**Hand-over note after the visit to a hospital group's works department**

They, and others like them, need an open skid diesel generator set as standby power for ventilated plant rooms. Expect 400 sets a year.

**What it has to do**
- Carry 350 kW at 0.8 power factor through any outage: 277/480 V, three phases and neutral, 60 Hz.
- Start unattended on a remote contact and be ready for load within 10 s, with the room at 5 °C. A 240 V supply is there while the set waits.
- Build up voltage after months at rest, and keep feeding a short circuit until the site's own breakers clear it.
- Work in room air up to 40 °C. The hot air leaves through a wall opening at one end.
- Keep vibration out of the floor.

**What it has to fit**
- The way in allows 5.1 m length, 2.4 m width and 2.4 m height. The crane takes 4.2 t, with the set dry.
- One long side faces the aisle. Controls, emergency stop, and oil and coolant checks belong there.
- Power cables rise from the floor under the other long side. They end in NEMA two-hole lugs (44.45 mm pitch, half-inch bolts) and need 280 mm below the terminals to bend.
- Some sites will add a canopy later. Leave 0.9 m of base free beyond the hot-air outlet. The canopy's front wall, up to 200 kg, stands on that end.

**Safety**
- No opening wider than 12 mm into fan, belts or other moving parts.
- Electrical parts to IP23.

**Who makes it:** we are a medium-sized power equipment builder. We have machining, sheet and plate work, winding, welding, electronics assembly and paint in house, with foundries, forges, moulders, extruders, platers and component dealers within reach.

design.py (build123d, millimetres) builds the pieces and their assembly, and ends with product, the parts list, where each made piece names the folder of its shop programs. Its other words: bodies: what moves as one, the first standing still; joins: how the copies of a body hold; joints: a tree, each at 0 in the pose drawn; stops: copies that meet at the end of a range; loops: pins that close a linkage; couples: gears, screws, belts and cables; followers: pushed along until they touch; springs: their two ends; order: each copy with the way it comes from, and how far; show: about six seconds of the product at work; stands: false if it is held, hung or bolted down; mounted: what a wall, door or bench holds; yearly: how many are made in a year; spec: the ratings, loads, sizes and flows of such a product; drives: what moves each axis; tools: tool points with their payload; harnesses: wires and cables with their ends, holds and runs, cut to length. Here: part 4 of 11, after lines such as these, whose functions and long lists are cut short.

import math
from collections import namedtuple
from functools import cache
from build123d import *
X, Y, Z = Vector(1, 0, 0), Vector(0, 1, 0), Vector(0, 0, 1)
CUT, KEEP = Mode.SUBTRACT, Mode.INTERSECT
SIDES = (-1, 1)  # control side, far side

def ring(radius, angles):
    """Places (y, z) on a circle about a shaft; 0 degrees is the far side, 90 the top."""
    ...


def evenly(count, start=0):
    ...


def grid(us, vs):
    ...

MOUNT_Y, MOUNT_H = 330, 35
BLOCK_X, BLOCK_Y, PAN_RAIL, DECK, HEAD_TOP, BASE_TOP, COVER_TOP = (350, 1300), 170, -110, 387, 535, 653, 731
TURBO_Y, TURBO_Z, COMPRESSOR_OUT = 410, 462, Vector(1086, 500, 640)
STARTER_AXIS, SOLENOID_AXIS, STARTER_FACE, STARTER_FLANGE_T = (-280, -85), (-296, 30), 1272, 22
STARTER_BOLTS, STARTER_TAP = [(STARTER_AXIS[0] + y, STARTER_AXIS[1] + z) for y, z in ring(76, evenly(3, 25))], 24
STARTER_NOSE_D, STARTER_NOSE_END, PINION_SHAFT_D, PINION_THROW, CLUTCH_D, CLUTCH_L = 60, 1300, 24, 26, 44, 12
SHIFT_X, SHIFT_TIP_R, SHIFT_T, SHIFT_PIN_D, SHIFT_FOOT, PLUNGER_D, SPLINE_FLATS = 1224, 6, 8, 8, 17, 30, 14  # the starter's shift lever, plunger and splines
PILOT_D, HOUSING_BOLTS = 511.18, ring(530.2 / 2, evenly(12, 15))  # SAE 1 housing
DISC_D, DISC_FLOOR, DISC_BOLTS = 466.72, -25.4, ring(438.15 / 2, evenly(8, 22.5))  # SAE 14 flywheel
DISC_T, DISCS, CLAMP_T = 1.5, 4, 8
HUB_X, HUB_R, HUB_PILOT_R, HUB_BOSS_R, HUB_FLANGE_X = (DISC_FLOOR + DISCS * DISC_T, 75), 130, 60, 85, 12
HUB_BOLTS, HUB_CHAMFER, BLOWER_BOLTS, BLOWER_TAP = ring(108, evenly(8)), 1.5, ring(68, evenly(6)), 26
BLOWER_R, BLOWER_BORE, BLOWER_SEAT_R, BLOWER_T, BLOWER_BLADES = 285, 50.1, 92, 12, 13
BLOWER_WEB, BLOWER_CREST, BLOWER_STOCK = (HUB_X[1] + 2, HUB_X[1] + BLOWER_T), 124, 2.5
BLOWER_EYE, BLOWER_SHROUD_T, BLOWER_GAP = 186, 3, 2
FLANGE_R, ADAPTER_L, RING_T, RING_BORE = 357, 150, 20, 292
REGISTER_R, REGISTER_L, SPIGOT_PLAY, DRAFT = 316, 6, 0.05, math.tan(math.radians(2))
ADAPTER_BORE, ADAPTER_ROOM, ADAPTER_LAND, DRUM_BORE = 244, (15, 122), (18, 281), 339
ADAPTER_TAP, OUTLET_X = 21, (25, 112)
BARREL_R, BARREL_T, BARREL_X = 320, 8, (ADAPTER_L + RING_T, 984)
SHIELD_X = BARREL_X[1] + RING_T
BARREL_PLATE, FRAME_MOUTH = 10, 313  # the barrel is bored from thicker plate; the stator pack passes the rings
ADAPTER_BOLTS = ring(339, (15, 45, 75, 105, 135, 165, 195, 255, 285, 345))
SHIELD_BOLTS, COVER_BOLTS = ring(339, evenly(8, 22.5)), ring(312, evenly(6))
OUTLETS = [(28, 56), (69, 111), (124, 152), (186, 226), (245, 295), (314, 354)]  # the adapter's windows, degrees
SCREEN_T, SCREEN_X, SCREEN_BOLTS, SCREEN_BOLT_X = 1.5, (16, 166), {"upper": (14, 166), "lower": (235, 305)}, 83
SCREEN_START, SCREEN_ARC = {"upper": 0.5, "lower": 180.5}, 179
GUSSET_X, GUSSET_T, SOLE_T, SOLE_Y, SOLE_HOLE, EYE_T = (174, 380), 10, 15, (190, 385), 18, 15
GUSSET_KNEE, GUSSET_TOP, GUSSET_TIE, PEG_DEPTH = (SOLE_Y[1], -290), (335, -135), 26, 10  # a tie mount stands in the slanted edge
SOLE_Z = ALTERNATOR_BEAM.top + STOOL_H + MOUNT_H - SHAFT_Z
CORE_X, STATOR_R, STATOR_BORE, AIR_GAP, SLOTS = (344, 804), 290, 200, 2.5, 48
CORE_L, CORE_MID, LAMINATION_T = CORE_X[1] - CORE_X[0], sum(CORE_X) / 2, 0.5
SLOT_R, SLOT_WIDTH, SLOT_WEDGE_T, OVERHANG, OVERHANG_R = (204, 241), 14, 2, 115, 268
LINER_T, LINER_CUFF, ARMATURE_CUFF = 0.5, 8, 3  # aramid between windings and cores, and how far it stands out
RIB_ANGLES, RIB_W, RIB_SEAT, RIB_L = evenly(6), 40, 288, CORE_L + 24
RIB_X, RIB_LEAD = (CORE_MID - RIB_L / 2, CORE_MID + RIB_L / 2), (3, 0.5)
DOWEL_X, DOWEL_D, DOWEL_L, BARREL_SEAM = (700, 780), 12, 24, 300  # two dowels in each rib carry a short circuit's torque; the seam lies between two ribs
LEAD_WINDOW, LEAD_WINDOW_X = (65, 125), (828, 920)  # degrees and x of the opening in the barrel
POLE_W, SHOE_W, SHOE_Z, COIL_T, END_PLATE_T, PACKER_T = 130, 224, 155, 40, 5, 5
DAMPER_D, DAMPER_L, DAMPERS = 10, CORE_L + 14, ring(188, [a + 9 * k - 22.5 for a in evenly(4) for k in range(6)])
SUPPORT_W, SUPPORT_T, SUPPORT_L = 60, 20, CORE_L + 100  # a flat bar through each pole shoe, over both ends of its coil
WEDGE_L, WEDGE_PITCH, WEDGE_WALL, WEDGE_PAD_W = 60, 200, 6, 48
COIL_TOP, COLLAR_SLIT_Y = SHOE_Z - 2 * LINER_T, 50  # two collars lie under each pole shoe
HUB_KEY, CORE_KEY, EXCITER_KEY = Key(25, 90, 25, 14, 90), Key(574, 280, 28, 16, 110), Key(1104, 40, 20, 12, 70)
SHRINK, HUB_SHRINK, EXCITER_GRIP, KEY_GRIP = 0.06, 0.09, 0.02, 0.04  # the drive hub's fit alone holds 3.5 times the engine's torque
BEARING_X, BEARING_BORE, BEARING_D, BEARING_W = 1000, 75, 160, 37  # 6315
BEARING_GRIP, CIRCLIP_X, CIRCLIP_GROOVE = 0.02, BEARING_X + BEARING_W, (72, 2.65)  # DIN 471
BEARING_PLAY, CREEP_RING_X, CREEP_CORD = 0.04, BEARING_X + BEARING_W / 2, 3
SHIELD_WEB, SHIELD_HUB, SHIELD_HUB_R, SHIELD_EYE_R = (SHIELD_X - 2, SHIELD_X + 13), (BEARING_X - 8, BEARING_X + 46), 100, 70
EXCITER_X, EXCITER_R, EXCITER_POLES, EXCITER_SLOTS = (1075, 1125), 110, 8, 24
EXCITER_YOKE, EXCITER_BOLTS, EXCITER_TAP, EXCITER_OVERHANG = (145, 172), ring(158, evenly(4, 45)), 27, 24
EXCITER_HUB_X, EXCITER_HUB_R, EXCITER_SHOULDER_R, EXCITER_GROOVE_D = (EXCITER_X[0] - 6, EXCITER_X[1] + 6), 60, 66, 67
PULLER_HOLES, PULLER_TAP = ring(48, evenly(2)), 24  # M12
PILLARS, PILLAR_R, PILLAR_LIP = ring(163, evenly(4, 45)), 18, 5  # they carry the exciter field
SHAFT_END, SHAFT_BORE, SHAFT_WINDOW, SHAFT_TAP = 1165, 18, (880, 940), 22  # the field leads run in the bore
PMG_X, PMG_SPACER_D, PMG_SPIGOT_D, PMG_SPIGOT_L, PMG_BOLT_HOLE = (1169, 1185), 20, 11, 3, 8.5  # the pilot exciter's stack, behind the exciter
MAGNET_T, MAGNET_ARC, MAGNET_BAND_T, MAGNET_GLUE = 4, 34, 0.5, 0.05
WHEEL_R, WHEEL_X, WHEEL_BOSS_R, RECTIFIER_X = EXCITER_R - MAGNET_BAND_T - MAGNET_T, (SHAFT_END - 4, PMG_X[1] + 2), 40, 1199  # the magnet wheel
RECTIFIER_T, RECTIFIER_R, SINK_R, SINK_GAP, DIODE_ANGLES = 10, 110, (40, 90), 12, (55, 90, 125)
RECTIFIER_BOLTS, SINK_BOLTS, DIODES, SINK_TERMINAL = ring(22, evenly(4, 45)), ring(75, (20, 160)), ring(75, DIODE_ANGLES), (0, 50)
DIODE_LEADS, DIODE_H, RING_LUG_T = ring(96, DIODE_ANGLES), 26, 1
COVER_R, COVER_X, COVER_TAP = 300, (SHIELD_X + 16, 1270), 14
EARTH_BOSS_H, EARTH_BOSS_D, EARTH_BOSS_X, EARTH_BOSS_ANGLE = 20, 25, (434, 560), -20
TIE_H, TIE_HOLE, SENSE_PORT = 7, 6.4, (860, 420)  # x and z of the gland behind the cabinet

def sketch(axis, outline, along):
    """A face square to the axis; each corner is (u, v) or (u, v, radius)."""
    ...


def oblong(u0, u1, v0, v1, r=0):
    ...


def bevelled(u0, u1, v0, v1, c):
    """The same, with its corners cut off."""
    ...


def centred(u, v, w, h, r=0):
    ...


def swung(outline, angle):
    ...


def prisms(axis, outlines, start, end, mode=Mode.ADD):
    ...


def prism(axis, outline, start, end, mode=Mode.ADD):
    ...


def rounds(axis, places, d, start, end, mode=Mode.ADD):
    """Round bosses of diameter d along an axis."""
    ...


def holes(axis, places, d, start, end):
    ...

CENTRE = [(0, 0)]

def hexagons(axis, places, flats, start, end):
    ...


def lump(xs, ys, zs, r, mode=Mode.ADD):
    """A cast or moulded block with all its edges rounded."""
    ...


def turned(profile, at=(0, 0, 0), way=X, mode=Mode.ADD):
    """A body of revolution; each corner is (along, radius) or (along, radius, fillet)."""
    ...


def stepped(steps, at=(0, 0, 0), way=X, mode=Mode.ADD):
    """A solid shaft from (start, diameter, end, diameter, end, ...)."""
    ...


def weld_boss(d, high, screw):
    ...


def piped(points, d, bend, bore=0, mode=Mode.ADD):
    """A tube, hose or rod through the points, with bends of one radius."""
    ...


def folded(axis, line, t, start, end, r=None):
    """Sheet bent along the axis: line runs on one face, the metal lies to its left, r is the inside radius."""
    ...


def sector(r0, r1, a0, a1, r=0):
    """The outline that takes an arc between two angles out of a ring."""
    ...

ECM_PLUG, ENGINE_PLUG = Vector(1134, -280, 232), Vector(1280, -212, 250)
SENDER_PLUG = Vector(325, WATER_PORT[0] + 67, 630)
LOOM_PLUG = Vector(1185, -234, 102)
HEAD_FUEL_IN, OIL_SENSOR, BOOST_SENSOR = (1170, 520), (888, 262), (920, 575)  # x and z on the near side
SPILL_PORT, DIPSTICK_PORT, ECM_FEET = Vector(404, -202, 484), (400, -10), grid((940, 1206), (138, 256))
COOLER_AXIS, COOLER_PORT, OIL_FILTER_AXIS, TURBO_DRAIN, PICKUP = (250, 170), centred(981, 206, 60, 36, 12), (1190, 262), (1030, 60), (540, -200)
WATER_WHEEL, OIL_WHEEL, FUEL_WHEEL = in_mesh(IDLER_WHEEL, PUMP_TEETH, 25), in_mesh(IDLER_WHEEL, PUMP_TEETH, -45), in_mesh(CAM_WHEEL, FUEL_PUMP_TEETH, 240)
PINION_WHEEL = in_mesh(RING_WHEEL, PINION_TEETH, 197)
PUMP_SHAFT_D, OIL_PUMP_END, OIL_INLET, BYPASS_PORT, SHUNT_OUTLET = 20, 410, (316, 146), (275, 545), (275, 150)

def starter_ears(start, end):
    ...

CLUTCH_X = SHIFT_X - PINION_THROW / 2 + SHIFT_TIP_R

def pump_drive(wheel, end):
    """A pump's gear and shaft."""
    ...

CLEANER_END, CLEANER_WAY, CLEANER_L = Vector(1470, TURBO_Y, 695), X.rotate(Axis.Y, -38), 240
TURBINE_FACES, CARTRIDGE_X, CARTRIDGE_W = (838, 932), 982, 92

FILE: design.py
def make_turbo_oil_drain():
    x, z = TURBO_DRAIN
    with BuildPart() as tube:
        piped([(CARTRIDGE_X, TURBO_Y, TURBO_Z - CARTRIDGE_W / 2), (CARTRIDGE_X, TURBO_Y, 250), (x, 370, z), (x, BLOCK_Y, z)], 22, 55, 18)
    return tube.part


CLEANER_BASE = CLEANER_END - CLEANER_WAY * CLEANER_L


def make_air_cleaner():
    """The air enters through its end."""
    knee = CLEANER_BASE - CLEANER_WAY * ((CLEANER_BASE.Z - TURBO_Z) / CLEANER_WAY.Z)
    end = Plane(CLEANER_END, Y, CLEANER_WAY)
    with BuildPart() as cleaner:
        turned([(0, 56), (0, 150, 25), (CLEANER_L - 30, 150), (CLEANER_L - 30, 154), (CLEANER_L, 154, 14), (CLEANER_L, 0), (CLEANER_L - 4, 0), (CLEANER_L - 4, 146, 10), (4, 146, 21), (4, 56)],
               CLEANER_BASE, CLEANER_WAY)
        piped([(COMPRESSOR_OUT.X + 54, TURBO_Y, TURBO_Z), knee, CLEANER_BASE + CLEANER_WAY * 2], 128, 80, 116)
        extrude([end * sketch("Z", swung(oblong(-5, 5, 62, 132), a), -4) for a in evenly(24)], 4, CLEANER_WAY, mode=CUT)
    return cleaner.part


def make_cleaner_bracket():
    """A band round the air cleaner, on an arm from the head"""
    with BuildPart() as bracket:
        prism("Y", oblong(1250, 1300, 494, 530, 6), BLOCK_Y, TURBO_Y - 152)
        prism("Y", [(1250, 494, 6), (1300, 494, 6), (1354, 582, 6), (1322, 604, 6), (1250, 530, 6)], TURBO_Y - 160, TURBO_Y - 151)
        turned(oblong(45, 85, 150, 152), CLEANER_BASE, CLEANER_WAY)
    return bracket.part


def make_engine_controller():
    y = -BLOCK_Y
    with BuildPart() as case:
        lump((920, 1226), (y - 76, y - 22), (120, 274), 8)
        rounds("Y", ECM_FEET, 26, y - 24, y)
        prisms("Y", [oblong(x, x + 5, 130, 166) for x in range(936, 1200, 14)], y - 86, y - 75)  # cooling ribs
        prism("Y", oblong(965, 1044, 188, 266, 6), y - 90, y - 75)
        holes("Y", [(1002, 216)], 10, y - 90, y - 80)
        prism("Y", oblong(1115, 1185, 272, 290, 4), y - 66, y - 30)
        hexagons("Y", grid((936, 1210), (182, 258)), 13, y - 83, y - 75)
    return case.part


def make_controller_socket():
    with BuildPart() as socket:
        prism("Y", centred(ECM_PLUG.X, ECM_PLUG.Z, 82, 60, 8), ECM_PLUG.Y, -BLOCK_Y - 76)
    return socket.part


def make_engine_socket():
    with BuildPart() as socket:
        prism("Y", centred(ENGINE_PLUG.X, ENGINE_PLUG.Z + 20, 32, 40, 4), ENGINE_PLUG.Y - 16, -BLOCK_Y)
    return socket.part


def make_loom_socket():
    """Under the controller, for the oil pressure sensor and the starter's solenoid."""
    with BuildPart() as socket:
        prism("X", oblong(LOOM_PLUG.Y - 13, LOOM_PLUG.Y + 13, LOOM_PLUG.Z - 14, 120, 3), LOOM_PLUG.X, LOOM_PLUG.X + 30)
    return socket.part


def make_sender_socket():
    """The end of the engine's own loom, on the far side of the thermostat housing."""
    with BuildPart() as socket:
        prism("Z", centred(SENDER_PLUG.X, SENDER_PLUG.Y, 22, 24, 3), SENDER_PLUG.Z - 40, SENDER_PLUG.Z)
    return socket.part


STARTER_STUD, STARTER_EARTH = Vector(1040, *SOLENOID_AXIS), Vector(950, *STARTER_AXIS)
SOLENOID_TERMINAL, SOLENOID_FACE, PLUNGER_X = STARTER_STUD + Vector(20, 0, 32), 1170, (1120, 1248)
SHIFT_REACH = Vector(0, *SOLENOID_AXIS) - Vector(0, *PINION_WHEEL.at)
SHIFT_ARM = (SHIFT_REACH.length - SHIFT_FOOT) / 2
SHIFT_PIVOT = Location(Plane((SHIFT_X, *SOLENOID_AXIS), x_dir=X, z_dir=SHIFT_REACH)) * Pos(0, 0, -SHIFT_ARM)


def starter_journal(play, mode=Mode.ADD):
    stepped((1150 - play, 16 + play, 1170 - play, 24 + play, 1180 + play, 16 + play, CLUTCH_X), (0, *PINION_WHEEL.at), mode=mode)


def make_starter():
    """Its nose is centred in the flywheel housing, and three bolts hold its flange."""
    flange, room = STARTER_FACE - STARTER_FLANGE_T, PINION_THROW / 2 + SHIFT_TIP_R + 2
    with BuildPart() as chamber:  # for the shift lever
        prism("Y", centred(0, 0, 2 * room, 2 * SHIFT_ARM + 20), -SHIFT_T / 2 - 0.1, SHIFT_T / 2 + 0.1)
        rounds("Y", CENTRE, SHIFT_PIN_D + 0.1, -SHIFT_T - 0.1, SHIFT_T + 0.1)
    with BuildPart() as starter:
        turned([(955, 0), (955, 58, 14), (1030, 58), (1030, 61), (1222, 61), (1222, 50), (flange, 50), (flange, 62), (STARTER_FACE, 62), (STARTER_FACE, 0)], (0, *STARTER_AXIS))
        starter_ears(flange, STARTER_FACE)
        holes("X", STARTER_BOLTS, 13, flange, STARTER_FACE)
        rounds("X", [PINION_WHEEL.at], STARTER_NOSE_D, STARTER_FACE, STARTER_NOSE_END)
        stepped((SOLENOID_FACE, 70, 1185, 52, 1260), (0, *SOLENOID_AXIS))
        prism("X", oblong(-312, -262, -50, 20, 6), SOLENOID_FACE, flange)
        stepped((-22, 12, 0, 24, 6), STARTER_EARTH)
        for y, z in ring(63, (60, 160, 250)):  # tie bolts
            stepped((1000, 13, 1008, 8, 1222), (0, STARTER_AXIS[0] + y, STARTER_AXIS[1] + z))
        stepped((CLUTCH_X, CLUTCH_D + 1, CLUTCH_X + CLUTCH_L + PINION_THROW, PINION_SHAFT_D, STARTER_NOSE_END), (0, *PINION_WHEEL.at), mode=CUT)
        starter_journal(0.1, CUT)
        holes("X", [SOLENOID_AXIS], PLUNGER_D + 0.1, SOLENOID_FACE, PLUNGER_X[1])
        add(SHIFT_PIVOT * chamber.part, mode=CUT)
    return starter.part


def make_starter_shaft():
    """The geared motor's output; the pinion slides on its splines"""
    with BuildPart() as shaft:
        starter_journal(0)
        hexagons("X", [PINION_WHEEL.at], SPLINE_FLATS, CLUTCH_X, STARTER_NOSE_END)
    return shaft.part


def make_starter_solenoid():
    with BuildPart() as solenoid:
        stepped((1045, 50, 1075, 58, SOLENOID_FACE), (0, *SOLENOID_AXIS))
        stepped((-22, 12, 0, 24, 6), STARTER_STUD)
        stepped((-12, 5, 0, 14, 12), SOLENOID_TERMINAL, -Z)
        holes("X", [SOLENOID_AXIS], PLUNGER_D + 0.1, PLUNGER_X[0] - PINION_THROW, SOLENOID_FACE)
    return solenoid.part


def make_solenoid_plunger():
    """Drawn into its coil, it takes the shift lever along by a slot"""
    tip = PINION_THROW / 2 + SHIFT_TIP_R
    with BuildPart() as plunger:
        stepped((PLUNGER_X[0] - SHIFT_X, PLUNGER_D, -30, 18, PLUNGER_X[1] - SHIFT_X), (0, 0, SHIFT_ARM))
        prism("Y", oblong(-tip - 1, tip, 0, 2 * SHIFT_ARM), -SHIFT_T / 2 - 0.1, SHIFT_T / 2 + 0.1, CUT)
    return plunger.part


def make_shift_lever():
    """Its foot pushes the clutch; the pinion's return spring keeps it against the plunger"""
    tips = [(s * PINION_THROW / 2, s * SHIFT_ARM) for s in SIDES]
    with BuildPart() as lever:
        prism("Y", [(x + 2.5 * s, z) for s in SIDES for x, z in tips[::s]], -SHIFT_T / 2, SHIFT_T / 2)
        rounds("Y", [*tips, *CENTRE], 2 * SHIFT_TIP_R, -SHIFT_T / 2, SHIFT_T / 2)
        rounds("Y", CENTRE, SHIFT_PIN_D, -SHIFT_T, SHIFT_T)
    return lever.part


SEPARATOR_AXIS, FILTER_AXIS = (560, -285), (777, -295)
FUEL_PORTS = [Vector(896, -322, 10), Vector(480, -205, 130)]  # return, supply
SEPARATOR_OUT, TRANSFER_PORTS = Vector(465, SEPARATOR_AXIS[1], 168), [Vector(424, FUEL_WHEEL.at[0] + 17 * s, 102) for s in SIDES]  # suction, delivery
FILTER_TOP, FILTER_IN, FILTER_OUT, RETURN_IN = 74, (760, -230), (850, -250), (862, -204)


def make_water_separator():
    (x, y), inlet = SEPARATOR_AXIS, FUEL_PORTS[1]
    with BuildPart() as separator:
        stepped((-58, 108, -48, 102, 135, 110, 150), (x, y, 0), Z)
        prism("Z", oblong(SEPARATOR_OUT.X, x + 50, y - 40, -BLOCK_Y, 14), 150, 182)
        rounds("Z", [tuple(inlet)[:2]], 12, inlet.Z, 151)
        stepped((-58, 70, -50, 98, 144), (x, y, 0), Z, CUT)
        piped([inlet, (inlet.X, inlet.Y, SEPARATOR_OUT.Z), (x, y + 42, SEPARATOR_OUT.Z), (x, y + 42, 140)], 8, 8, mode=CUT)
        piped([(x, y, 140), (x, y, SEPARATOR_OUT.Z), SEPARATOR_OUT], 10, 8, mode=CUT)
    return separator.part


def make_separator_bowl():
    with BuildPart() as bowl:
        turned([(-160, 0), (-160, 10), (-142, 10), (-142, 42, 14), (-58, 47), (-58, 43), (-138, 38, 10), (-138, 0)], (*SEPARATOR_AXIS, 0), Z)
    return bowl.part


def make_fuel_filter():
    """With its base and the hand priming pump; the fuel from the head returns through the base."""
    (x, y), outlet, level = FILTER_AXIS, FUEL_PORTS[0], FILTER_TOP - 14
    with BuildPart() as cartridge:
        turned([(-210, 0), (-210, 40, 12), (36, 40), (36, 43), (45, 43), (45, 0)], (x, y, 0), Z)
        prism("Z", oblong(x - 62, 912, y - 42, -BLOCK_Y - 12, 12), 45, FILTER_TOP)
        stepped((73, 44, 95, 32, 178, 20, 186, 40, 205), (x + 12, y, 0), Z)
        rounds("Z", [tuple(outlet)[:2]], 12, outlet.Z, 46)
        turned([(-206, 0), (-206, 38, 9), (42, 38), (42, 0)], (x, y, 0), Z, CUT)
        for port, (u, v), z in ((FILTER_IN, (x, y + 32), 38), (FILTER_OUT, (x, y), 38), (RETURN_IN, tuple(outlet)[:2], outlet.Z)):
            piped([(*port, FILTER_TOP), (*port, level), (u, v, level), (u, v, z)], 8, 7, mode=CUT)
    return cartridge.part


def make_fuel_lines():
    """The painted line from the filter to the head, with the boost sensor's lead tied to it."""
    x, z = HEAD_FUEL_IN
    way = [(*FILTER_OUT, FILTER_TOP), (*FILTER_OUT, 300), (920, -222, 338), (1075, -222, 338), (1120, -216, 420), (x, -214, z), (x, -BLOCK_Y, z)]
    with BuildPart() as lines:
        piped(way, 20, 24)
        piped([(1088, -220, 362), (1098, -216, 440), (1005, -206, 585), (965, -206, 595), (BOOST_SENSOR[0] + 30, -208, BOOST_SENSOR[1]), (BOOST_SENSOR[0] + 11, -208, BOOST_SENSOR[1])], 11, 16)
        hexagons("Y", [HEAD_FUEL_IN], 22, -BLOCK_Y - 14, -BLOCK_Y)
        hexagons("Z", [FILTER_OUT], 26, FILTER_TOP, FILTER_TOP + 20)
        piped(way, 10, 24, mode=CUT)
    return lines.part


FUEL_PIPES = {
    "Fuel suction pipe": (16, [SEPARATOR_OUT, SEPARATOR_OUT - X * 22, TRANSFER_PORTS[0] + Z * 45, TRANSFER_PORTS[0]]),
    "Fuel delivery pipe": (16, [TRANSFER_PORTS[1], TRANSFER_PORTS[1] + Z * 40, (445, -222, 240), (500, -214, 286), (680, -214, 270), (*FILTER_IN, 150), (*FILTER_IN, FILTER_TOP)]),
    "Fuel spill pipe": (10, [SPILL_PORT, SPILL_PORT + X * 25, (468, -202, 452), (492, -202, 312), (800, -198, 300), (*RETURN_IN, 200), (*RETURN_IN, FILTER_TOP)]),
}


def make_fuel_pipe(name):
    d, way = FUEL_PIPES[name]
    with BuildPart() as tube:
        piped(way, d, 1.25 * d, d - 4)
    return tube.part


VANE_X, VANE_ROTOR_D, VANE_OFFSET = (414, 434), 44, 4


def make_transfer_pump():
    y, z = FUEL_WHEEL.at
    with BuildPart() as pump:
        turned([(BLOCK_X[0], 0), (BLOCK_X[0], 46), (366, 46), (366, 36), (442, 36, 6), (442, 0)], (0, y, z))
        prism("Z", centred(TRANSFER_PORTS[0].X, y, 24, 60, 8), z, TRANSFER_PORTS[0].Z)
        holes("X", [(y, z)], PUMP_SHAFT_D, BLOCK_X[0], VANE_X[0])
        holes("X", [(y, z - VANE_OFFSET)], VANE_ROTOR_D + 2 * VANE_OFFSET + 0.3, VANE_X[0] - 0.1, VANE_X[1] + 0.1)
        holes("Z", [tuple(port)[:2] for port in TRANSFER_PORTS], 12, z, TRANSFER_PORTS[0].Z)
    return pump.part


def make_transfer_pump_rotor():
    with BuildPart() as rotor:
        pump_drive(FUEL_WHEEL, VANE_X[0])
        rounds("X", CENTRE, VANE_ROTOR_D, *VANE_X)
        prisms("X", core_slots(4, (11, VANE_ROTOR_D), 4), *VANE_X, CUT)
    return rotor.part


# ---------------------------------------------------------------- alternator
def radial(angle, x, r=FLANGE_R):
    """The place on a drum at that angle, with z pointing outward."""
    return Rot(angle - 90, 0, 0) * Pos(x, 0, r)


def radial_holes(angles, x, d, r0, r1):
    extrude([radial(a, x, r0) * Face(Wire.make_circle(d / 2)) for a in angles], r1 - r0, mode=CUT)


def window(span, xs, corner, grow=0, belly=0, mode=CUT):
    """An opening in a drum between two angles, with radial sides; a cored one is wider in its middle, for draft."""
    slope, (x0, x1) = math.tan(math.radians(span[1] - span[0]) / 2), (xs[0] - grow, xs[1] + grow)
    outlines = []
    for r in (250, 380):
        side = [(x0, r * slope + grow, corner + grow), *[((x0 + x1) / 2, r * slope + grow + belly)] * (belly > 0), (x1, r * slope + grow, corner + grow)]
        outlines.append(radial(sum(span) / 2, 0, r) * sketch("Z", side + [(x, -y, *rest) for x, y, *rest in side[::-1]], 0))
    loft(outlines, ruled=True, mode=mode)


def cast_fins(angles, x, high, root, r0, r1):
    """Radial ribs or blades that stand on a disc at x, with draft, root fillets and a rounded crest."""
    side = [(x - 1, root / 2 + 4), (x, root / 2 + 4), (x, root / 2, 3), (x + high, root / 2 - high * DRAFT, 2)]
    section = sketch("Z", side + [(u, -v, *r) for u, v, *r in side[::-1]], r0)
    add([Solid.extrude(section, Z * (r1 - r0)).rotate(Axis.X, a) for a in angles])


def adapter_outside():
    """The turned faces, from the front bore over the rim to the rear bore."""
    front, rear, end = PILOT_D / 2 - SPIGOT_PLAY, REGISTER_R - SPIGOT_PLAY, ADAPTER_L + REGISTER_L - 1
    return [(-REGISTER_L, ADAPTER_BORE), (-REGISTER_L, front - 1), (1 - REGISTER_L, front), (0, front), (0, FLANGE_R), (ADAPTER_L, FLANGE_R),
            (ADAPTER_L, rear), (end - 1, rear), (end, rear - 1), (end, RING_BORE)]


def adapter_room():
    """The cored wall round the fan, from the rear flange to the land under the housing's bolts."""
    (x0, x1), (land_x, land_r) = ADAPTER_ROOM, ADAPTER_LAND
    return [(x1, DRUM_BORE, 6), ((x0 + x1) / 2, DRUM_BORE + (x1 - x0) / 2 * DRAFT), (x0, DRUM_BORE, 6), (x0, land_r + 6, 4), (land_x, land_r)]


def make_drive_end_adapter():
    """Cast; SAE 1 spigot in front, air outlets all round."""
    with BuildPart() as adapter:
        turned([*adapter_outside(), (ADAPTER_ROOM[1], RING_BORE), *adapter_room(), (ADAPTER_LAND[0], ADAPTER_BORE)])
        for span in OUTLETS:
            window(span, OUTLET_X, 8, belly=1.5)
        holes("X", HOUSING_BOLTS, 11, 0, ADAPTER_LAND[0])
        holes("X", ADAPTER_BOLTS, 10, ADAPTER_L - ADAPTER_TAP, ADAPTER_L)
        radial_holes(sum(SCREEN_BOLTS.values(), ()), SCREEN_BOLT_X, 6, DRUM_BORE - 4, FLANGE_R + 1)
    return adapter.part


def screen(half, fields):
    """Half a rolled band over the outlets, with slots 10 wide."""
    turned(oblong(*SCREEN_X, FLANGE_R, FLANGE_R + SCREEN_T))
    prism("X", sector(0, 450, SCREEN_START[half], SCREEN_START[half] + SCREEN_ARC), *SCREEN_X, KEEP)
    cuts = []
    for a0, a1 in fields:
        rows = round((a1 - a0) / 7)
        for k in range(rows):
            long = math.radians(a1 - a0) / rows * FLANGE_R - 4
            cuts += [radial(a0 + (a1 - a0) * (k + 0.5) / rows, x, FLANGE_R - 2) * sketch("Z", centred(0, 0, 10, long), 0) for x in range(34, 139, 13)]
    extrude(cuts, 5, mode=CUT)
    radial_holes(SCREEN_BOLTS[half], SCREEN_BOLT_X, 8, FLANGE_R - 2, FLANGE_R + 3)


def make_upper_screen():
    with BuildPart() as band:
        screen("upper", OUTLETS[:3])
    return band.part


def make_lower_screen():
    with BuildPart() as band:
        screen("lower", OUTLETS[3:])
    return band.part


def make_screen_joint():
    """A channel that covers the gap between the screens; z points outward, and its +y leg stands on the upper screen."""
    foot = math.sqrt((FLANGE_R + SCREEN_T) ** 2 - 20.5**2)
    with BuildPart() as channel:
        folded("X", [(22, foot), (22, foot + 16), (-22, foot + 16), (-22, FLANGE_R + SCREEN_T + 0.5)], SCREEN_T, *SCREEN_X)
    return channel.part


BARREL_SEAT = [(BARREL_X[1], FRAME_MOUTH), (BARREL_X[1] - 6, BARREL_R - BARREL_T), (RIB_X[0], BARREL_R - BARREL_T)]
DOWEL_FOOT = BARREL_R - DOWEL_L
DOWELS = [Rot(a, 0, 0) * Pos(x, 0, DOWEL_FOOT) for a in RIB_ANGLES for x in DOWEL_X]


def make_stator_barrel(bored=True):
    """The stator's ribs are pressed into its seat, up to the shoulder, and then dowelled from outside."""
    with BuildPart() as barrel:
        turned(oblong(*BARREL_X, BARREL_R - BARREL_PLATE, BARREL_R))
        if bored:
            turned([(BARREL_X[1], 0), *BARREL_SEAT, (RIB_X[0], 0)], mode=CUT)
            extrude([dowel * Face(Wire.make_circle(DOWEL_D / 2)) for dowel in DOWELS], DOWEL_L + 1, mode=CUT)
        window(LEAD_WINDOW, LEAD_WINDOW_X, 14)
    return barrel.part


def make_edge_trim():
    """A rubber channel round the barrel's lead opening"""
    with BuildPart() as trim:
        turned(oblong(*BARREL_X, BARREL_R - BARREL_T - 2, BARREL_R + 2))
        window(LEAD_WINDOW, LEAD_WINDOW_X, 14, 8, mode=KEEP)
        window(LEAD_WINDOW, LEAD_WINDOW_X, 14, -2.5)
        add(make_stator_barrel(), mode=CUT)
    return trim.part


def make_earth_boss():
    with BuildPart() as boss:
        weld_boss(EARTH_BOSS_D, EARTH_BOSS_H, 10)
    return boss.part


RING_INSIDE = [(RING_T, FRAME_MOUTH), (REGISTER_L, FRAME_MOUTH), (REGISTER_L, REGISTER_R), (0.5, REGISTER_R), (0, REGISTER_R + 0.5)]


def frame_ring(bolts, d):
    """x = 0 is the face with the register; both are turned on the welded frame, true to the stator's seat."""
    turned([(0, FLANGE_R), (RING_T, FLANGE_R), *RING_INSIDE])
    holes("X", bolts, d, 0, RING_T)


def make_front_frame_ring():
    with BuildPart() as flange:
        frame_ring(ADAPTER_BOLTS, 11)
    return flange.part


def make_rear_frame_ring():
    with BuildPart() as flange:
        frame_ring(SHIELD_BOLTS, 10)
    return flange.part


def rib_back():
    """The turned back of the ribs, with its lead-in."""
    (x0, x1), r = RIB_X, BARREL_R - BARREL_T + SHRINK / 2
    return [(x0, r - RIB_LEAD[1]), (x0 + RIB_LEAD[0], r), (x1, r)]


def make_stator_rib():
    """Flat bar, welded along the core's back and then turned to a press fit in the barrel. The dowels' holes are blind, so that no swarf reaches the winding."""
    with BuildPart() as rib:
        prism("X", oblong(-RIB_W / 2, RIB_W / 2, RIB_SEAT, BARREL_R), *RIB_X)
        turned([(RIB_X[0], 0), *rib_back(), (RIB_X[1], 0)], mode=KEEP)
        for x in DOWEL_X:
            turned([(DOWEL_L, 0), (DOWEL_L, DOWEL_D / 2), (-1, DOWEL_D / 2), (-1 - 0.3 * DOWEL_D, 0)], (x, 0, DOWEL_FOOT), Z, CUT)
    return rib.part


def make_stator_dowel():
    with BuildPart() as dowel:
        rounds("Z", CENTRE, DOWEL_D, 0, DOWEL_L)
    return dowel.part


GUSSET_SLOPE = (Vector(GUSSET_TOP) - Vector(GUSSET_KNEE)).normalized()
GUSSET_PEG = Vector(*GUSSET_KNEE, GUSSET_T / 2) + GUSSET_SLOPE * GUSSET_TIE, GUSSET_SLOPE.cross(Z)  # the hole's mouth, and the way out


def make_foot_gusset(drilled=True):
    """Flat, drawn as the far one is seen along the shaft."""
    y0, y1 = SOLE_Y
    with BuildPart() as gusset:
        prism("Z", [(y0, SOLE_Z + SOLE_T), (y1, SOLE_Z + SOLE_T), GUSSET_KNEE, (*GUSSET_TOP, 15), (y0, GUSSET_TOP[1])], 0, GUSSET_T)
        holes("Z", CENTRE, 2 * BARREL_R, 0, GUSSET_T)
        if drilled:
            turned([(0, 0), (0, TIE_HOLE / 2), (-PEG_DEPTH, TIE_HOLE / 2), (-PEG_DEPTH - 0.3 * TIE_HOLE, 0)], *GUSSET_PEG, CUT)
    return gusset.part


def make_foot_sole():
    """About its bolt hole; +y points outward."""
    half = (GUSSET_X[1] + GUSSET_T - GUSSET_X[0]) / 2 + 3
    with BuildPart() as sole:
        prism("Z", oblong(-half, half, SOLE_Y[0] - MOUNT_Y, SOLE_Y[1] - MOUNT_Y + 5, 5), 0, SOLE_T)
        holes("Z", CENTRE, SOLE_HOLE, 0, SOLE_T)
    return sole.part


def eye_plate(axis, base, sunk=0):
    prism(axis, [(-36, base - sunk), (36, base - sunk), (42, base + 74, 37), (-42, base + 74, 37)], -EYE_T / 2, EYE_T / 2)
    holes(axis, [(0, base + 36)], 32, -EYE_T / 2, EYE_T / 2)


def make_frame_eye():
    with BuildPart() as eye:
        eye_plate("Y", 0)
    return eye.part


def make_rear_frame_eye():
    """Rides on the rear ring, so that the alternator's weight hangs between its two eyes"""
    with BuildPart() as eye:
        eye_plate("X", FLANGE_R, 5)
        holes("X", CENTRE, 2 * FLANGE_R, -EYE_T / 2, EYE_T / 2)
    return eye.part


def core_slots(count, radii, width):
    return [swung(oblong(-width / 2, width / 2, *radii), a) for a in evenly(count, 180 / count)]


def make_stator_core():
    r0, r1, w = SLOT_R[0] - SLOT_WEDGE_T, SLOT_R[1], SLOT_WIDTH / 2
    slot = [(-2, STATOR_BORE - 2), (2, STATOR_BORE - 2), (2, r0), (w, r0), (w, r1), (-w, r1), (-w, r0), (-2, r0)]
    with BuildPart() as stack:
        turned(oblong(*CORE_X, STATOR_BORE, STATOR_R))
        prisms("X", [swung(slot, a) for a in evenly(SLOTS, 180 / SLOTS)], *CORE_X, CUT)
        prisms("X", [swung(oblong(-RIB_W / 2 - 0.3, RIB_W / 2 + 0.3, RIB_SEAT, BARREL_R), a) for a in RIB_ANGLES], *CORE_X, CUT)
    return stack.part


def make_slot_wedge(slot_width=SLOT_WIDTH, length=CORE_L + 2 * LINER_CUFF):
    """Driven in under the tooth tips, it closes a slot over the coils."""
    with BuildPart() as wedge:
        prism("X", oblong(0.1 - slot_width / 2, slot_width / 2 - 0.1, -SLOT_WEDGE_T, 0), -length / 2, length / 2)
    return wedge.part


def slot_liner(radii, width, length):
    """A channel on the slot's floor, open to its mouth; radii: mouth and floor."""
    mouth, floor = radii
    w = math.copysign(width / 2, floor - mouth)
    folded("X", [(w, mouth), (w, floor), (-w, floor), (-w, mouth)], LINER_T, -length / 2, length / 2)


def lined_slots(count, radii, width):
    """The room that the liners leave for the coils."""
    mouth, floor = radii
    return core_slots(count, sorted((mouth, floor - math.copysign(2 * LINER_T, floor - mouth))), width - 2 * LINER_T)


def make_slot_liner():
    with BuildPart() as liner:
        slot_liner(SLOT_R, SLOT_WIDTH, CORE_L + 2 * LINER_CUFF)
    return liner.part


def make_stator_winding():
    """Three phases in star, four paths of 18 turns each."""
    x0, x1 = CORE_X
    with BuildPart() as winding:
        prisms("X", lined_slots(SLOTS, SLOT_R, SLOT_WIDTH), x0 - 30, x1 + 30)
        for a, b in ((x0 - OVERHANG, x0 - 15), (x1 + 15, x1 + OVERHANG)):
            turned(oblong(a, b, SLOT_R[0] + 1, OVERHANG_R, 12))
    return winding.part


def keyway_top(key):
    return key.seat_d / 2 + 0.4 * key.height + 0.3


def keyway(key, start, end):
    """The groove in a hub."""
    prism("X", oblong(-key.width / 2, key.width / 2, 0, keyway_top(key)), start, end, CUT)


def key_floor(key):
    return key.seat_d / 2 - 0.6 * key.height


def make_key(key):
    with BuildPart() as bar:
        prism("Z", centred(0, 0, key.length, key.width, key.width / 2), 0, key.height)
    return bar.part


Seat = namedtuple("Seat", "d shoulder end")
SEATS = (Seat(HUB_KEY.seat_d + HUB_SHRINK, HUB_X[1], -26), Seat(CORE_KEY.seat_d + SHRINK, CORE_X[0], CORE_X[1] + 2),
         Seat(BEARING_BORE + BEARING_GRIP, BEARING_X, CIRCLIP_X), Seat(EXCITER_KEY.seat_d + EXCITER_GRIP, *EXCITER_HUB_X))
RELIEF_W, COLLAR_D = 3, 122
LEAD_SLOT, LEAD_SLOT_FLOOR, BORE_END = oblong(*SHAFT_WINDOW, -10, 10, 9), 10, SHAFT_WINDOW[0] + 20


def shaft_outline(stock=0):
    """From the drive end; each seat has a grinding relief at its shoulder, and may carry stock for grinding."""
    hub, core, bearing, exciter = SEATS
    collar, tail = core.shoulder - 24, EXCITER_KEY.seat_d / 2 - 0.05

    def seat(size, chamfer):
        way, r = math.copysign(1, size.end - size.shoulder), size.d / 2
        relief = size.shoulder + way * RELIEF_W
        return [(size.shoulder, r - 0.4), (relief, r - 0.4), (relief, r + stock), (size.end - way * (chamfer + stock) * (chamfer > 0), r + stock), *[(size.end, r - chamfer)] * (chamfer > 0)]

    def groove(x, d, land):
        return [(x, d / 2), (x + CIRCLIP_GROOVE[1], d / 2), (x + CIRCLIP_GROOVE[1], land)]

    return [(hub.end, 0), *seat(hub, 0.8)[::-1], (hub.shoulder, 50), (collar, 50, 5), (collar, COLLAR_D / 2), (core.shoulder, COLLAR_D / 2), *seat(core, 0.8),
            (core.end, 45, 5), (bearing.shoulder, 45), *seat(bearing, 0), *groove(CIRCLIP_X, CIRCLIP_GROOVE[0], BEARING_BORE / 2 - 0.05),
            (exciter.shoulder, BEARING_BORE / 2 - 0.05), *seat(exciter, 0), *groove(exciter.end, EXCITER_GROOVE_D, tail), (SHAFT_END - 1, tail), (SHAFT_END, tail - 1), (SHAFT_END, 0)]


def key_seat(key):
    tight = key.width - KEY_GRIP  # P9
    return centred(key.x, 0, key.length, tight, key.width / 2 - 1)


def make_rotor_shaft():
    with BuildPart() as shaft:
        turned(shaft_outline())
        for key in (HUB_KEY, CORE_KEY, EXCITER_KEY):
            prism("Z", key_seat(key), key_floor(key), key.seat_d, CUT)
        holes("X", RECTIFIER_BOLTS, 8, SHAFT_END - SHAFT_TAP, SHAFT_END)
        holes("X", CENTRE, SHAFT_BORE, BORE_END, SHAFT_END)
        prism("Z", LEAD_SLOT, -COLLAR_D, LEAD_SLOT_FLOOR, CUT)
    return shaft.part


def make_circlip(groove_d):
    """DIN 471, 2.5 thick."""
    r = groove_d / 2
    with BuildPart() as clip:
        rounds("X", [(0, -2)], groove_d + 13, 0, 2.5)
        rounds("X", [(s * 8, r + 5) for s in SIDES], 11, 0, 2.5)
        holes("X", CENTRE, groove_d, 0, 2.5)
        holes("X", [(s * 8, r + 5.5) for s in SIDES], 3, 0, 2.5)
        prism("X", oblong(-3, 3, 0, groove_d), 0, 2.5, CUT)
    return clip.part


SUPPORT_SLOT = centred(0, SHOE_Z + SUPPORT_T / 2, SUPPORT_W + 0.3, SUPPORT_T + 0.3)


def four_poles(start, end, bore):
    """The rotor's section, with the holes for damper bars and flat support bars."""
    w, s = POLE_W / 2, SHOE_W / 2
    pole = [(w, w, 3), (w, SHOE_Z), (s, SHOE_Z), (s, STATOR_BORE), (-s, STATOR_BORE), (-s, SHOE_Z), (-w, SHOE_Z)]
    prism("X", [p for a in evenly(4) for p in swung(pole, a)], start, end)
    rounds("X", CENTRE, 2 * (STATOR_BORE - AIR_GAP), start, end, KEEP)
    holes("X", CENTRE, bore, start, end)
    holes("X", DAMPERS, DAMPER_D + 0.3, start, end)
    prisms("X", [swung(SUPPORT_SLOT, a) for a in evenly(4)], start, end, CUT)

def make_rotor_core():
    with BuildPart() as stack:
        four_poles(*CORE_X, CORE_KEY.seat_d)
        keyway(CORE_KEY, *CORE_X)
    return stack.part


def make_damper_plate():
    """Joins the damper bars of all four poles to a cage."""
    with BuildPart() as plate:
        four_poles(0, END_PLATE_T, COLLAR_D + 4)
    return plate.part


def make_rod(d, length):
    with BuildPart() as rod:
        rounds("X", CENTRE, d, -length / 2, length / 2)
    return rod.part


def make_coil_support_rod():
    with BuildPart() as bar:
        prism("X", centred(0, 0, SUPPORT_W, SUPPORT_T), -SUPPORT_L / 2, SUPPORT_L / 2)
    return bar.part


def make_pole_packer():
    """Insulates a pole's end from its coil."""
    with BuildPart() as packer:
        prism("X", oblong(PACKER_T - POLE_W / 2, POLE_W / 2 - PACKER_T, POLE_W / 2 + 5, SHOE_Z - 1), 0, PACKER_T)
    return packer.part


def wedge_section():
    """The outline and the void of the block that stands between two coils, hooked under their pole tips."""
    side, tip, top = POLE_W / 2 + COIL_T + LINER_T, SHOE_W / 2 + 2, COIL_TOP
    inner, far = side + WEDGE_WALL, top - WEDGE_WALL
    return ([(side, tip, 1), (side, top, 1), (tip, top, 1), (top, tip, 1), (top, side, 1), (tip, side, 1)], [(inner, inner, 7), (inner, far, 3), (far, inner, 3)])


def make_coil_wedge():
    outline, void = wedge_section()
    with BuildPart() as wedge:
        prism("X", outline, -WEDGE_L / 2, WEDGE_L / 2)
        prism("X", void, -WEDGE_L / 2, WEDGE_L / 2, CUT)
    return wedge.part


def make_wedge_liner():
    """Insulates a coil's side from its wedge, and stands out beyond it."""
    with BuildPart() as liner:
        prism("Z", centred(0, 0, WEDGE_L + 2 * LINER_CUFF, WEDGE_PAD_W), 0, LINER_T)
    return liner.part


COIL_FOOT = POLE_W / 2 + 4


def round_pole(out):
    """The outline so far outside a pole with its packers."""
    return centred(0, 0, CORE_L + 2 * (END_PLATE_T + PACKER_T + out), POLE_W + 2 * out, PACKER_T + out)


def make_pole_wrap():
    with BuildPart() as wrap:
        prism("Z", round_pole(LINER_T), COIL_FOOT, COIL_TOP)
        prism("Z", round_pole(0), COIL_FOOT, SHOE_Z, CUT)
    return wrap.part


def make_pole_collar():
    """Lies between a coil and its pole shoe, and stands out all round. It is slit beside the support bar to go round the pole; of each two, one covers the other's slit."""
    with BuildPart() as collar:
        prism("Z", round_pole(COIL_T + LINER_CUFF), 0, LINER_T)
        prism("Z", round_pole(0), 0, LINER_T, CUT)
        prism("Z", oblong(0, CORE_L, COLLAR_SLIT_Y - 1, COLLAR_SLIT_Y + 1), 0, LINER_T, CUT)
    return collar.part


def make_field_coil():
    """Wound round the pole on +z; its lower layers step in to clear the next coil."""
    w = POLE_W / 2
    with BuildPart() as coil:
        prism("Z", round_pole(COIL_T), COIL_FOOT, COIL_TOP)
        prism("X", [(-w, COIL_FOOT), (w, COIL_FOOT), (SHOE_Z - 4, SHOE_Z), (4 - SHOE_Z, SHOE_Z)], -CORE_L, CORE_L, KEEP)
        prism("Z", round_pole(LINER_T), w, SHOE_Z, CUT)
    return coil.part


def hub_outside():
    """From the discs' pilot over the flange to the face that takes the fan."""
    (x0, x1), pilot = HUB_X, HUB_PILOT_R - SPIGOT_PLAY
    return [(x0 - 7, pilot - 0.8), (x0 - 6.2, pilot), (x0, pilot), (x0, HUB_R - 1), (x0 + 1, HUB_R), (HUB_FLANGE_X, HUB_R),
            (HUB_FLANGE_X, HUB_BOSS_R, 6), (x1 - 1, HUB_BOSS_R), (x1, HUB_BOSS_R - 1)]


def make_drive_hub():
    x0, x1, bore = hub_outside()[0][0], HUB_X[1], HUB_KEY.seat_d / 2
    with BuildPart() as hub:
        turned([*hub_outside(), (x1, bore + HUB_CHAMFER), (x1 - HUB_CHAMFER, bore), (x0, bore)])
        keyway(HUB_KEY, x0, x1)
        holes("X", HUB_BOLTS, 16, HUB_X[0], HUB_FLANGE_X)
        holes("X", BLOWER_BOLTS, 10, x1 - BLOWER_TAP, x1)
    return hub.part


def make_coupling_disc():
    """SAE 14."""
    with BuildPart() as disc:
        turned(oblong(0, DISC_T, HUB_PILOT_R, DISC_D / 2 - SPIGOT_PLAY))
        holes("X", HUB_BOLTS, 16.5, 0, DISC_T)
        holes("X", DISC_BOLTS, 13.5, 0, DISC_T)
    return disc.part


def make_disc_clamp_ring():
    with BuildPart() as washer:
        turned(oblong(-CLAMP_T, 0, HUB_PILOT_R + 1, HUB_R))
        holes("X", HUB_BOLTS, 17, -CLAMP_T, 0)
    return washer.part


def make_rotor_fan(faced=True):
    """Cast; radial blades throw the air out through the adapter. It is centred on the shaft."""
    x0, web, crest = HUB_X[1], BLOWER_WEB, BLOWER_CREST + BLOWER_STOCK
    with BuildPart() as fan:
        cast_fins(evenly(BLOWER_BLADES), web[1], crest - web[1], 7.5, 160, BLOWER_R)
        turned([(x0, 170), (x0, BLOWER_R - 4), (crest + 1, BLOWER_R - 6), (crest + 1, BLOWER_EYE)], mode=KEEP)
        if faced:
            holes("X", CENTRE, 2 * BLOWER_R, BLOWER_CREST, crest + 1)
        turned([(x0, BLOWER_BORE), (x0, BLOWER_SEAT_R), (web[0], BLOWER_SEAT_R + 8), (web[0], BLOWER_R), (web[1], BLOWER_R), (web[1], BLOWER_BORE)])
        holes("X", BLOWER_BOLTS, 11, x0, x0 + BLOWER_T)
    return fan.part


def make_rotor_fan_shroud():
    """Closes the blades and runs close in the adapter's bore, so that the fan can draw only through the windings"""
    with BuildPart() as shroud:
        turned(oblong(0, BLOWER_SHROUD_T, BLOWER_EYE, RING_BORE - BLOWER_GAP))
    return shroud.part


def make_bearing_inner_ring():
    with BuildPart() as race:
        turned(oblong(0, BEARING_W, BEARING_BORE / 2, 51.1), way=Z)
    return race.part


def make_bearing_outer_ring():
    """With the balls and, set back in both faces, the seals."""
    with BuildPart() as race:
        turned(oblong(0, BEARING_W, 69, BEARING_D / 2), way=Z)
        turned(oblong(1, BEARING_W - 1, 51.15, 69), way=Z)
    return race.part


def make_bearing_o_ring():
    with BuildPart() as cord:
        Torus((BEARING_D + CREEP_CORD) / 2, CREEP_CORD / 2)
    return cord.part


def shield_rim():
    """The turned rim, from the spigot's face round to the cover's seat."""
    spigot, face = REGISTER_R - SPIGOT_PLAY, SHIELD_X + 1 - REGISTER_L
    return [(face, RING_BORE - 4), (face, spigot - 1), (face + 1, spigot), (SHIELD_X, spigot), (SHIELD_X, FLANGE_R), (COVER_X[0], FLANGE_R), (COVER_X[0], RING_BORE - 4)]


def shield_bore():
    """The bearing's seat, H7: the outer ring follows the crankshaft's end float, and an O-ring keeps it from creeping round."""
    (x0, x1), seat, floor = SHIELD_HUB, (BEARING_D + BEARING_PLAY) / 2, BEARING_X + BEARING_W + 2
    return [(x1, SHIELD_EYE_R), (floor, SHIELD_EYE_R), (floor, seat), (x0 + 1, seat), (x0, seat + 1)]


CREEP_GROOVE = oblong(CREEP_RING_X - 2, CREEP_RING_X + 2, BEARING_D / 2 - 1, BEARING_D / 2 + 0.8 * CREEP_CORD)


def make_rear_shield():
    """Cast; four ribbed spokes carry the bearing, and a pillar on each centres the exciter field."""
    (w0, w1), (h0, h1), hub, top = SHIELD_WEB, SHIELD_HUB, SHIELD_HUB_R, EXCITER_X[0] + PILLAR_LIP
    foot = PILLAR_R + (top - w1) * DRAFT
    with BuildPart() as shield:
        cast_fins(evenly(4, 45), w1, 22, 12, hub - 8, RING_BORE)
        turned([(w0, 0), (w0, 275), (w1, 275), (w1 + 23, 190), (w1 + 23, 0)], mode=KEEP)
        turned([*shield_rim(), (w1, RING_BORE - 8, 3), (w1, hub + 1.5, 6), (h1, hub, 3), *shield_bore(), (h0, hub), (w0, hub + 1, 5), (w0, RING_BORE - 8, 3)])
        inlet = sketch("X", [(-60, 114, 15), (60, 114, 15), (164, 218, 15), (60, 274, 150), (-60, 274, 150), (-164, 218, 15)], w0 - 1)
        add([Solid.extrude_taper(inlet, X * (w1 - w0 + 2), -2).rotate(Axis.X, a) for a in evenly(4)], mode=CUT)
        for y, z in PILLARS:
            turned([(w1 - 1, 0), (w1 - 1, foot + 5), (w1, foot + 5), (w1, foot, 4), (top, PILLAR_R), (top, 0)], (0, y, z))
        holes("X", CENTRE, 2 * (EXCITER_YOKE[1] + SPIGOT_PLAY), EXCITER_X[0], top)
        holes("X", EXCITER_BOLTS, 8, EXCITER_X[0] - EXCITER_TAP, EXCITER_X[0])
        turned(CREEP_GROOVE, mode=CUT)
        holes("X", SHIELD_BOLTS, 11, SHIELD_X, COVER_X[0])
        holes("X", COVER_BOLTS, 6, COVER_X[0] - COVER_TAP, COVER_X[0])
    return shield.part


EXCITER_POLE_ANGLES = evenly(EXCITER_POLES, 180 / EXCITER_POLES)


def make_pole_ring(xs):
    """The exciter's field and the pilot exciter's stator are stacked from the same lamination."""
    pole = [(-32, 100), (32, 100), (32, 118), (18, 118), (18, 150), (-18, 150), (-18, 118), (-32, 118)]
    with BuildPart() as stack:
        turned(oblong(*xs, *EXCITER_YOKE))
        prisms("X", [swung(pole, a) for a in EXCITER_POLE_ANGLES], *xs)
        holes("X", CENTRE, 2 * EXCITER_R + 2, *xs)
        holes("X", EXCITER_BOLTS, PMG_SPIGOT_D, *xs)
    return stack.part


EXCITER_COIL_Z, EXCITER_COIL_T, PMG_COIL_T, POLE_END_PLAY = (119, 140), 13, 5, 4


def round_ring_pole(xs, out):
    return centred(0, 0, xs[1] - xs[0] + 2 * (POLE_END_PLAY + out), 36 + 2 * out, 3 + out)


def make_ring_pole_wrap(xs):
    z0, z1 = EXCITER_COIL_Z
    with BuildPart() as wrap:
        prism("Z", round_ring_pole(xs, LINER_T), z0 - 1, z1 + 1)
        prism("Z", round_ring_pole(xs, 0), z0 - 1, z1 + 1, CUT)
    return wrap.part


def make_ring_pole_coil(xs, thick):
    with BuildPart() as coil:
        prism("Z", round_ring_pole(xs, thick), *EXCITER_COIL_Z)
        prism("Z", round_ring_pole(xs, LINER_T), *EXCITER_COIL_Z, CUT)
    return coil.part


PMG_SPACER_L, PMG_SPIGOT_R = PMG_X[0] - EXCITER_X[1], PMG_SPIGOT_D / 2 - SPIGOT_PLAY
PMG_SPACER_OUTSIDE = [(PMG_SPACER_L + PMG_SPIGOT_L, PMG_SPIGOT_R - 0.3), (PMG_SPACER_L + PMG_SPIGOT_L - 0.3, PMG_SPIGOT_R), (PMG_SPACER_L, PMG_SPIGOT_R),
                      (PMG_SPACER_L, PMG_SPACER_D / 2), (0, PMG_SPACER_D / 2)]


def make_pilot_exciter_spacer():
    """Its spigots centre the pilot exciter's stator on the exciter's field"""
    with BuildPart() as spacer:
        turned([*PMG_SPACER_OUTSIDE, (0, PMG_SPIGOT_R), (-PMG_SPIGOT_L, PMG_SPIGOT_R), (-PMG_SPIGOT_L, PMG_BOLT_HOLE / 2), (PMG_SPACER_L + PMG_SPIGOT_L, PMG_BOLT_HOLE / 2)], way=Z)
    return spacer.part


LEAD_HOLES, WHEEL_LEAD_HOLE, WHEEL_COLLAR = [p for a in evenly(2) for p in swung(DIODE_LEADS, a)], 8, 1.5


def wheel_outside():
    """From the boss that carries the rectifier, over the magnets' seat, to the collar that they lie against."""
    (front, rear), seat, collar = WHEEL_X, WHEEL_R - MAGNET_GLUE, WHEEL_R + WHEEL_COLLAR
    return [(RECTIFIER_X, WHEEL_BOSS_R - 1), (RECTIFIER_X - 1, WHEEL_BOSS_R), (rear, WHEEL_BOSS_R, 3), (rear, seat - 0.5), (rear - 0.5, seat), (PMG_X[0], seat), (PMG_X[0], collar), (front, collar)]


def make_magnet_wheel():
    """The pilot exciter's rotor: centred on the shaft's end and bolted to it. The field's and the armature's leads pass through it"""
    front, recess = WHEEL_X[0], EXCITER_KEY.seat_d / 2
    with BuildPart() as wheel:
        turned([*wheel_outside(), (front, recess), (SHAFT_END, recess), (SHAFT_END, SHAFT_BORE / 2), (RECTIFIER_X, SHAFT_BORE / 2)])
        holes("X", RECTIFIER_BOLTS, 9, SHAFT_END, RECTIFIER_X)
        holes("X", LEAD_HOLES, WHEEL_LEAD_HOLE, *WHEEL_X)
    return wheel.part


def make_magnet():
    """An arc, magnetised through its thickness; north and south take turns round the wheel"""
    with BuildPart() as magnet:
        turned(oblong(*PMG_X, WHEEL_R, WHEEL_R + MAGNET_T))
        chamfer(magnet.edges().filter_by(GeomType.CIRCLE), 0.5)
        prism("X", sector(0, 2 * WHEEL_R, 90 - MAGNET_ARC / 2, 90 + MAGNET_ARC / 2), *PMG_X, KEEP)
    return magnet.part


def make_magnet_band():
    """Glass tape, wound tight over the magnets"""
    with BuildPart() as band:
        turned(oblong(*PMG_X, WHEEL_R + MAGNET_T, EXCITER_R))
    return band.part


ARMATURE_SLOT, ARMATURE_SLOT_W, ARMATURE_LINER_L = (105, 82), 10, EXCITER_X[1] - EXCITER_X[0] + 2 * ARMATURE_CUFF  # under the wedge and on the floor


def exciter_hub_outside(stock=0):
    """From the rear face over the stack's seat, which may carry stock for grinding, and its relief to the shoulder."""
    (x0, x1), shoulder, r = EXCITER_HUB_X, EXCITER_X[0], EXCITER_HUB_R + SHRINK / 2 + stock
    seat = [(x1, r - stock - 1), (x1 - 1 - stock, r), (shoulder + RELIEF_W, r), (shoulder + RELIEF_W, EXCITER_HUB_R - 0.4), (shoulder, EXCITER_HUB_R - 0.4)]
    return [*seat, (shoulder, EXCITER_SHOULDER_R), (x0 + 1, EXCITER_SHOULDER_R), (x0, EXCITER_SHOULDER_R - 1)]


def make_exciter_hub():
    """Carries the armature on a light fit, a key and a circlip; a puller in its two holes draws it off when the bearing is changed"""
    (x0, x1), bore = EXCITER_HUB_X, EXCITER_KEY.seat_d / 2
    with BuildPart() as hub:
        turned([*exciter_hub_outside(), (x0, bore + 0.5), (x0 + 0.5, bore), (x1, bore)])
        keyway(EXCITER_KEY, x0, x1)
        holes("X", PULLER_HOLES, 12, x1 - PULLER_TAP, x1)
    return hub.part


def make_exciter_armature_core():
    with BuildPart() as stack:
        turned(oblong(*EXCITER_X, EXCITER_HUB_R, EXCITER_R))
        prisms("X", core_slots(EXCITER_SLOTS, (ARMATURE_SLOT[1], ARMATURE_SLOT[0] + SLOT_WEDGE_T), ARMATURE_SLOT_W), *EXCITER_X, CUT)
        prisms("X", core_slots(EXCITER_SLOTS, (100, EXCITER_R + 1), 3), *EXCITER_X, CUT)
    return stack.part


def make_armature_liner():
    with BuildPart() as liner:
        slot_liner(ARMATURE_SLOT, ARMATURE_SLOT_W, ARMATURE_LINER_L)
    return liner.part


def make_armature_wedge():
    return make_slot_wedge(ARMATURE_SLOT_W, ARMATURE_LINER_L)


def make_exciter_armature_winding():
    x0, x1 = EXCITER_X
    with BuildPart() as winding:
        prisms("X", lined_slots(EXCITER_SLOTS, ARMATURE_SLOT, ARMATURE_SLOT_W), x0 - 12, x1 + 12)
        for a, b in ((x0 - EXCITER_OVERHANG, x0 - 4), (x1 + 4, x1 + EXCITER_OVERHANG)):
            turned(bevelled(a, b, 72, ARMATURE_SLOT[0] - 0.5, 1.5))
    return winding.part


def make_rectifier_disc():
    with BuildPart() as disc:
        turned(oblong(0, RECTIFIER_T, SHAFT_BORE / 2, RECTIFIER_R))
        holes("X", RECTIFIER_BOLTS, 9, 0, RECTIFIER_T)
        holes("X", [p for a in evenly(2) for p in swung(SINK_BOLTS + DIODE_LEADS, a)], 6.6, 0, RECTIFIER_T)
    return disc.part
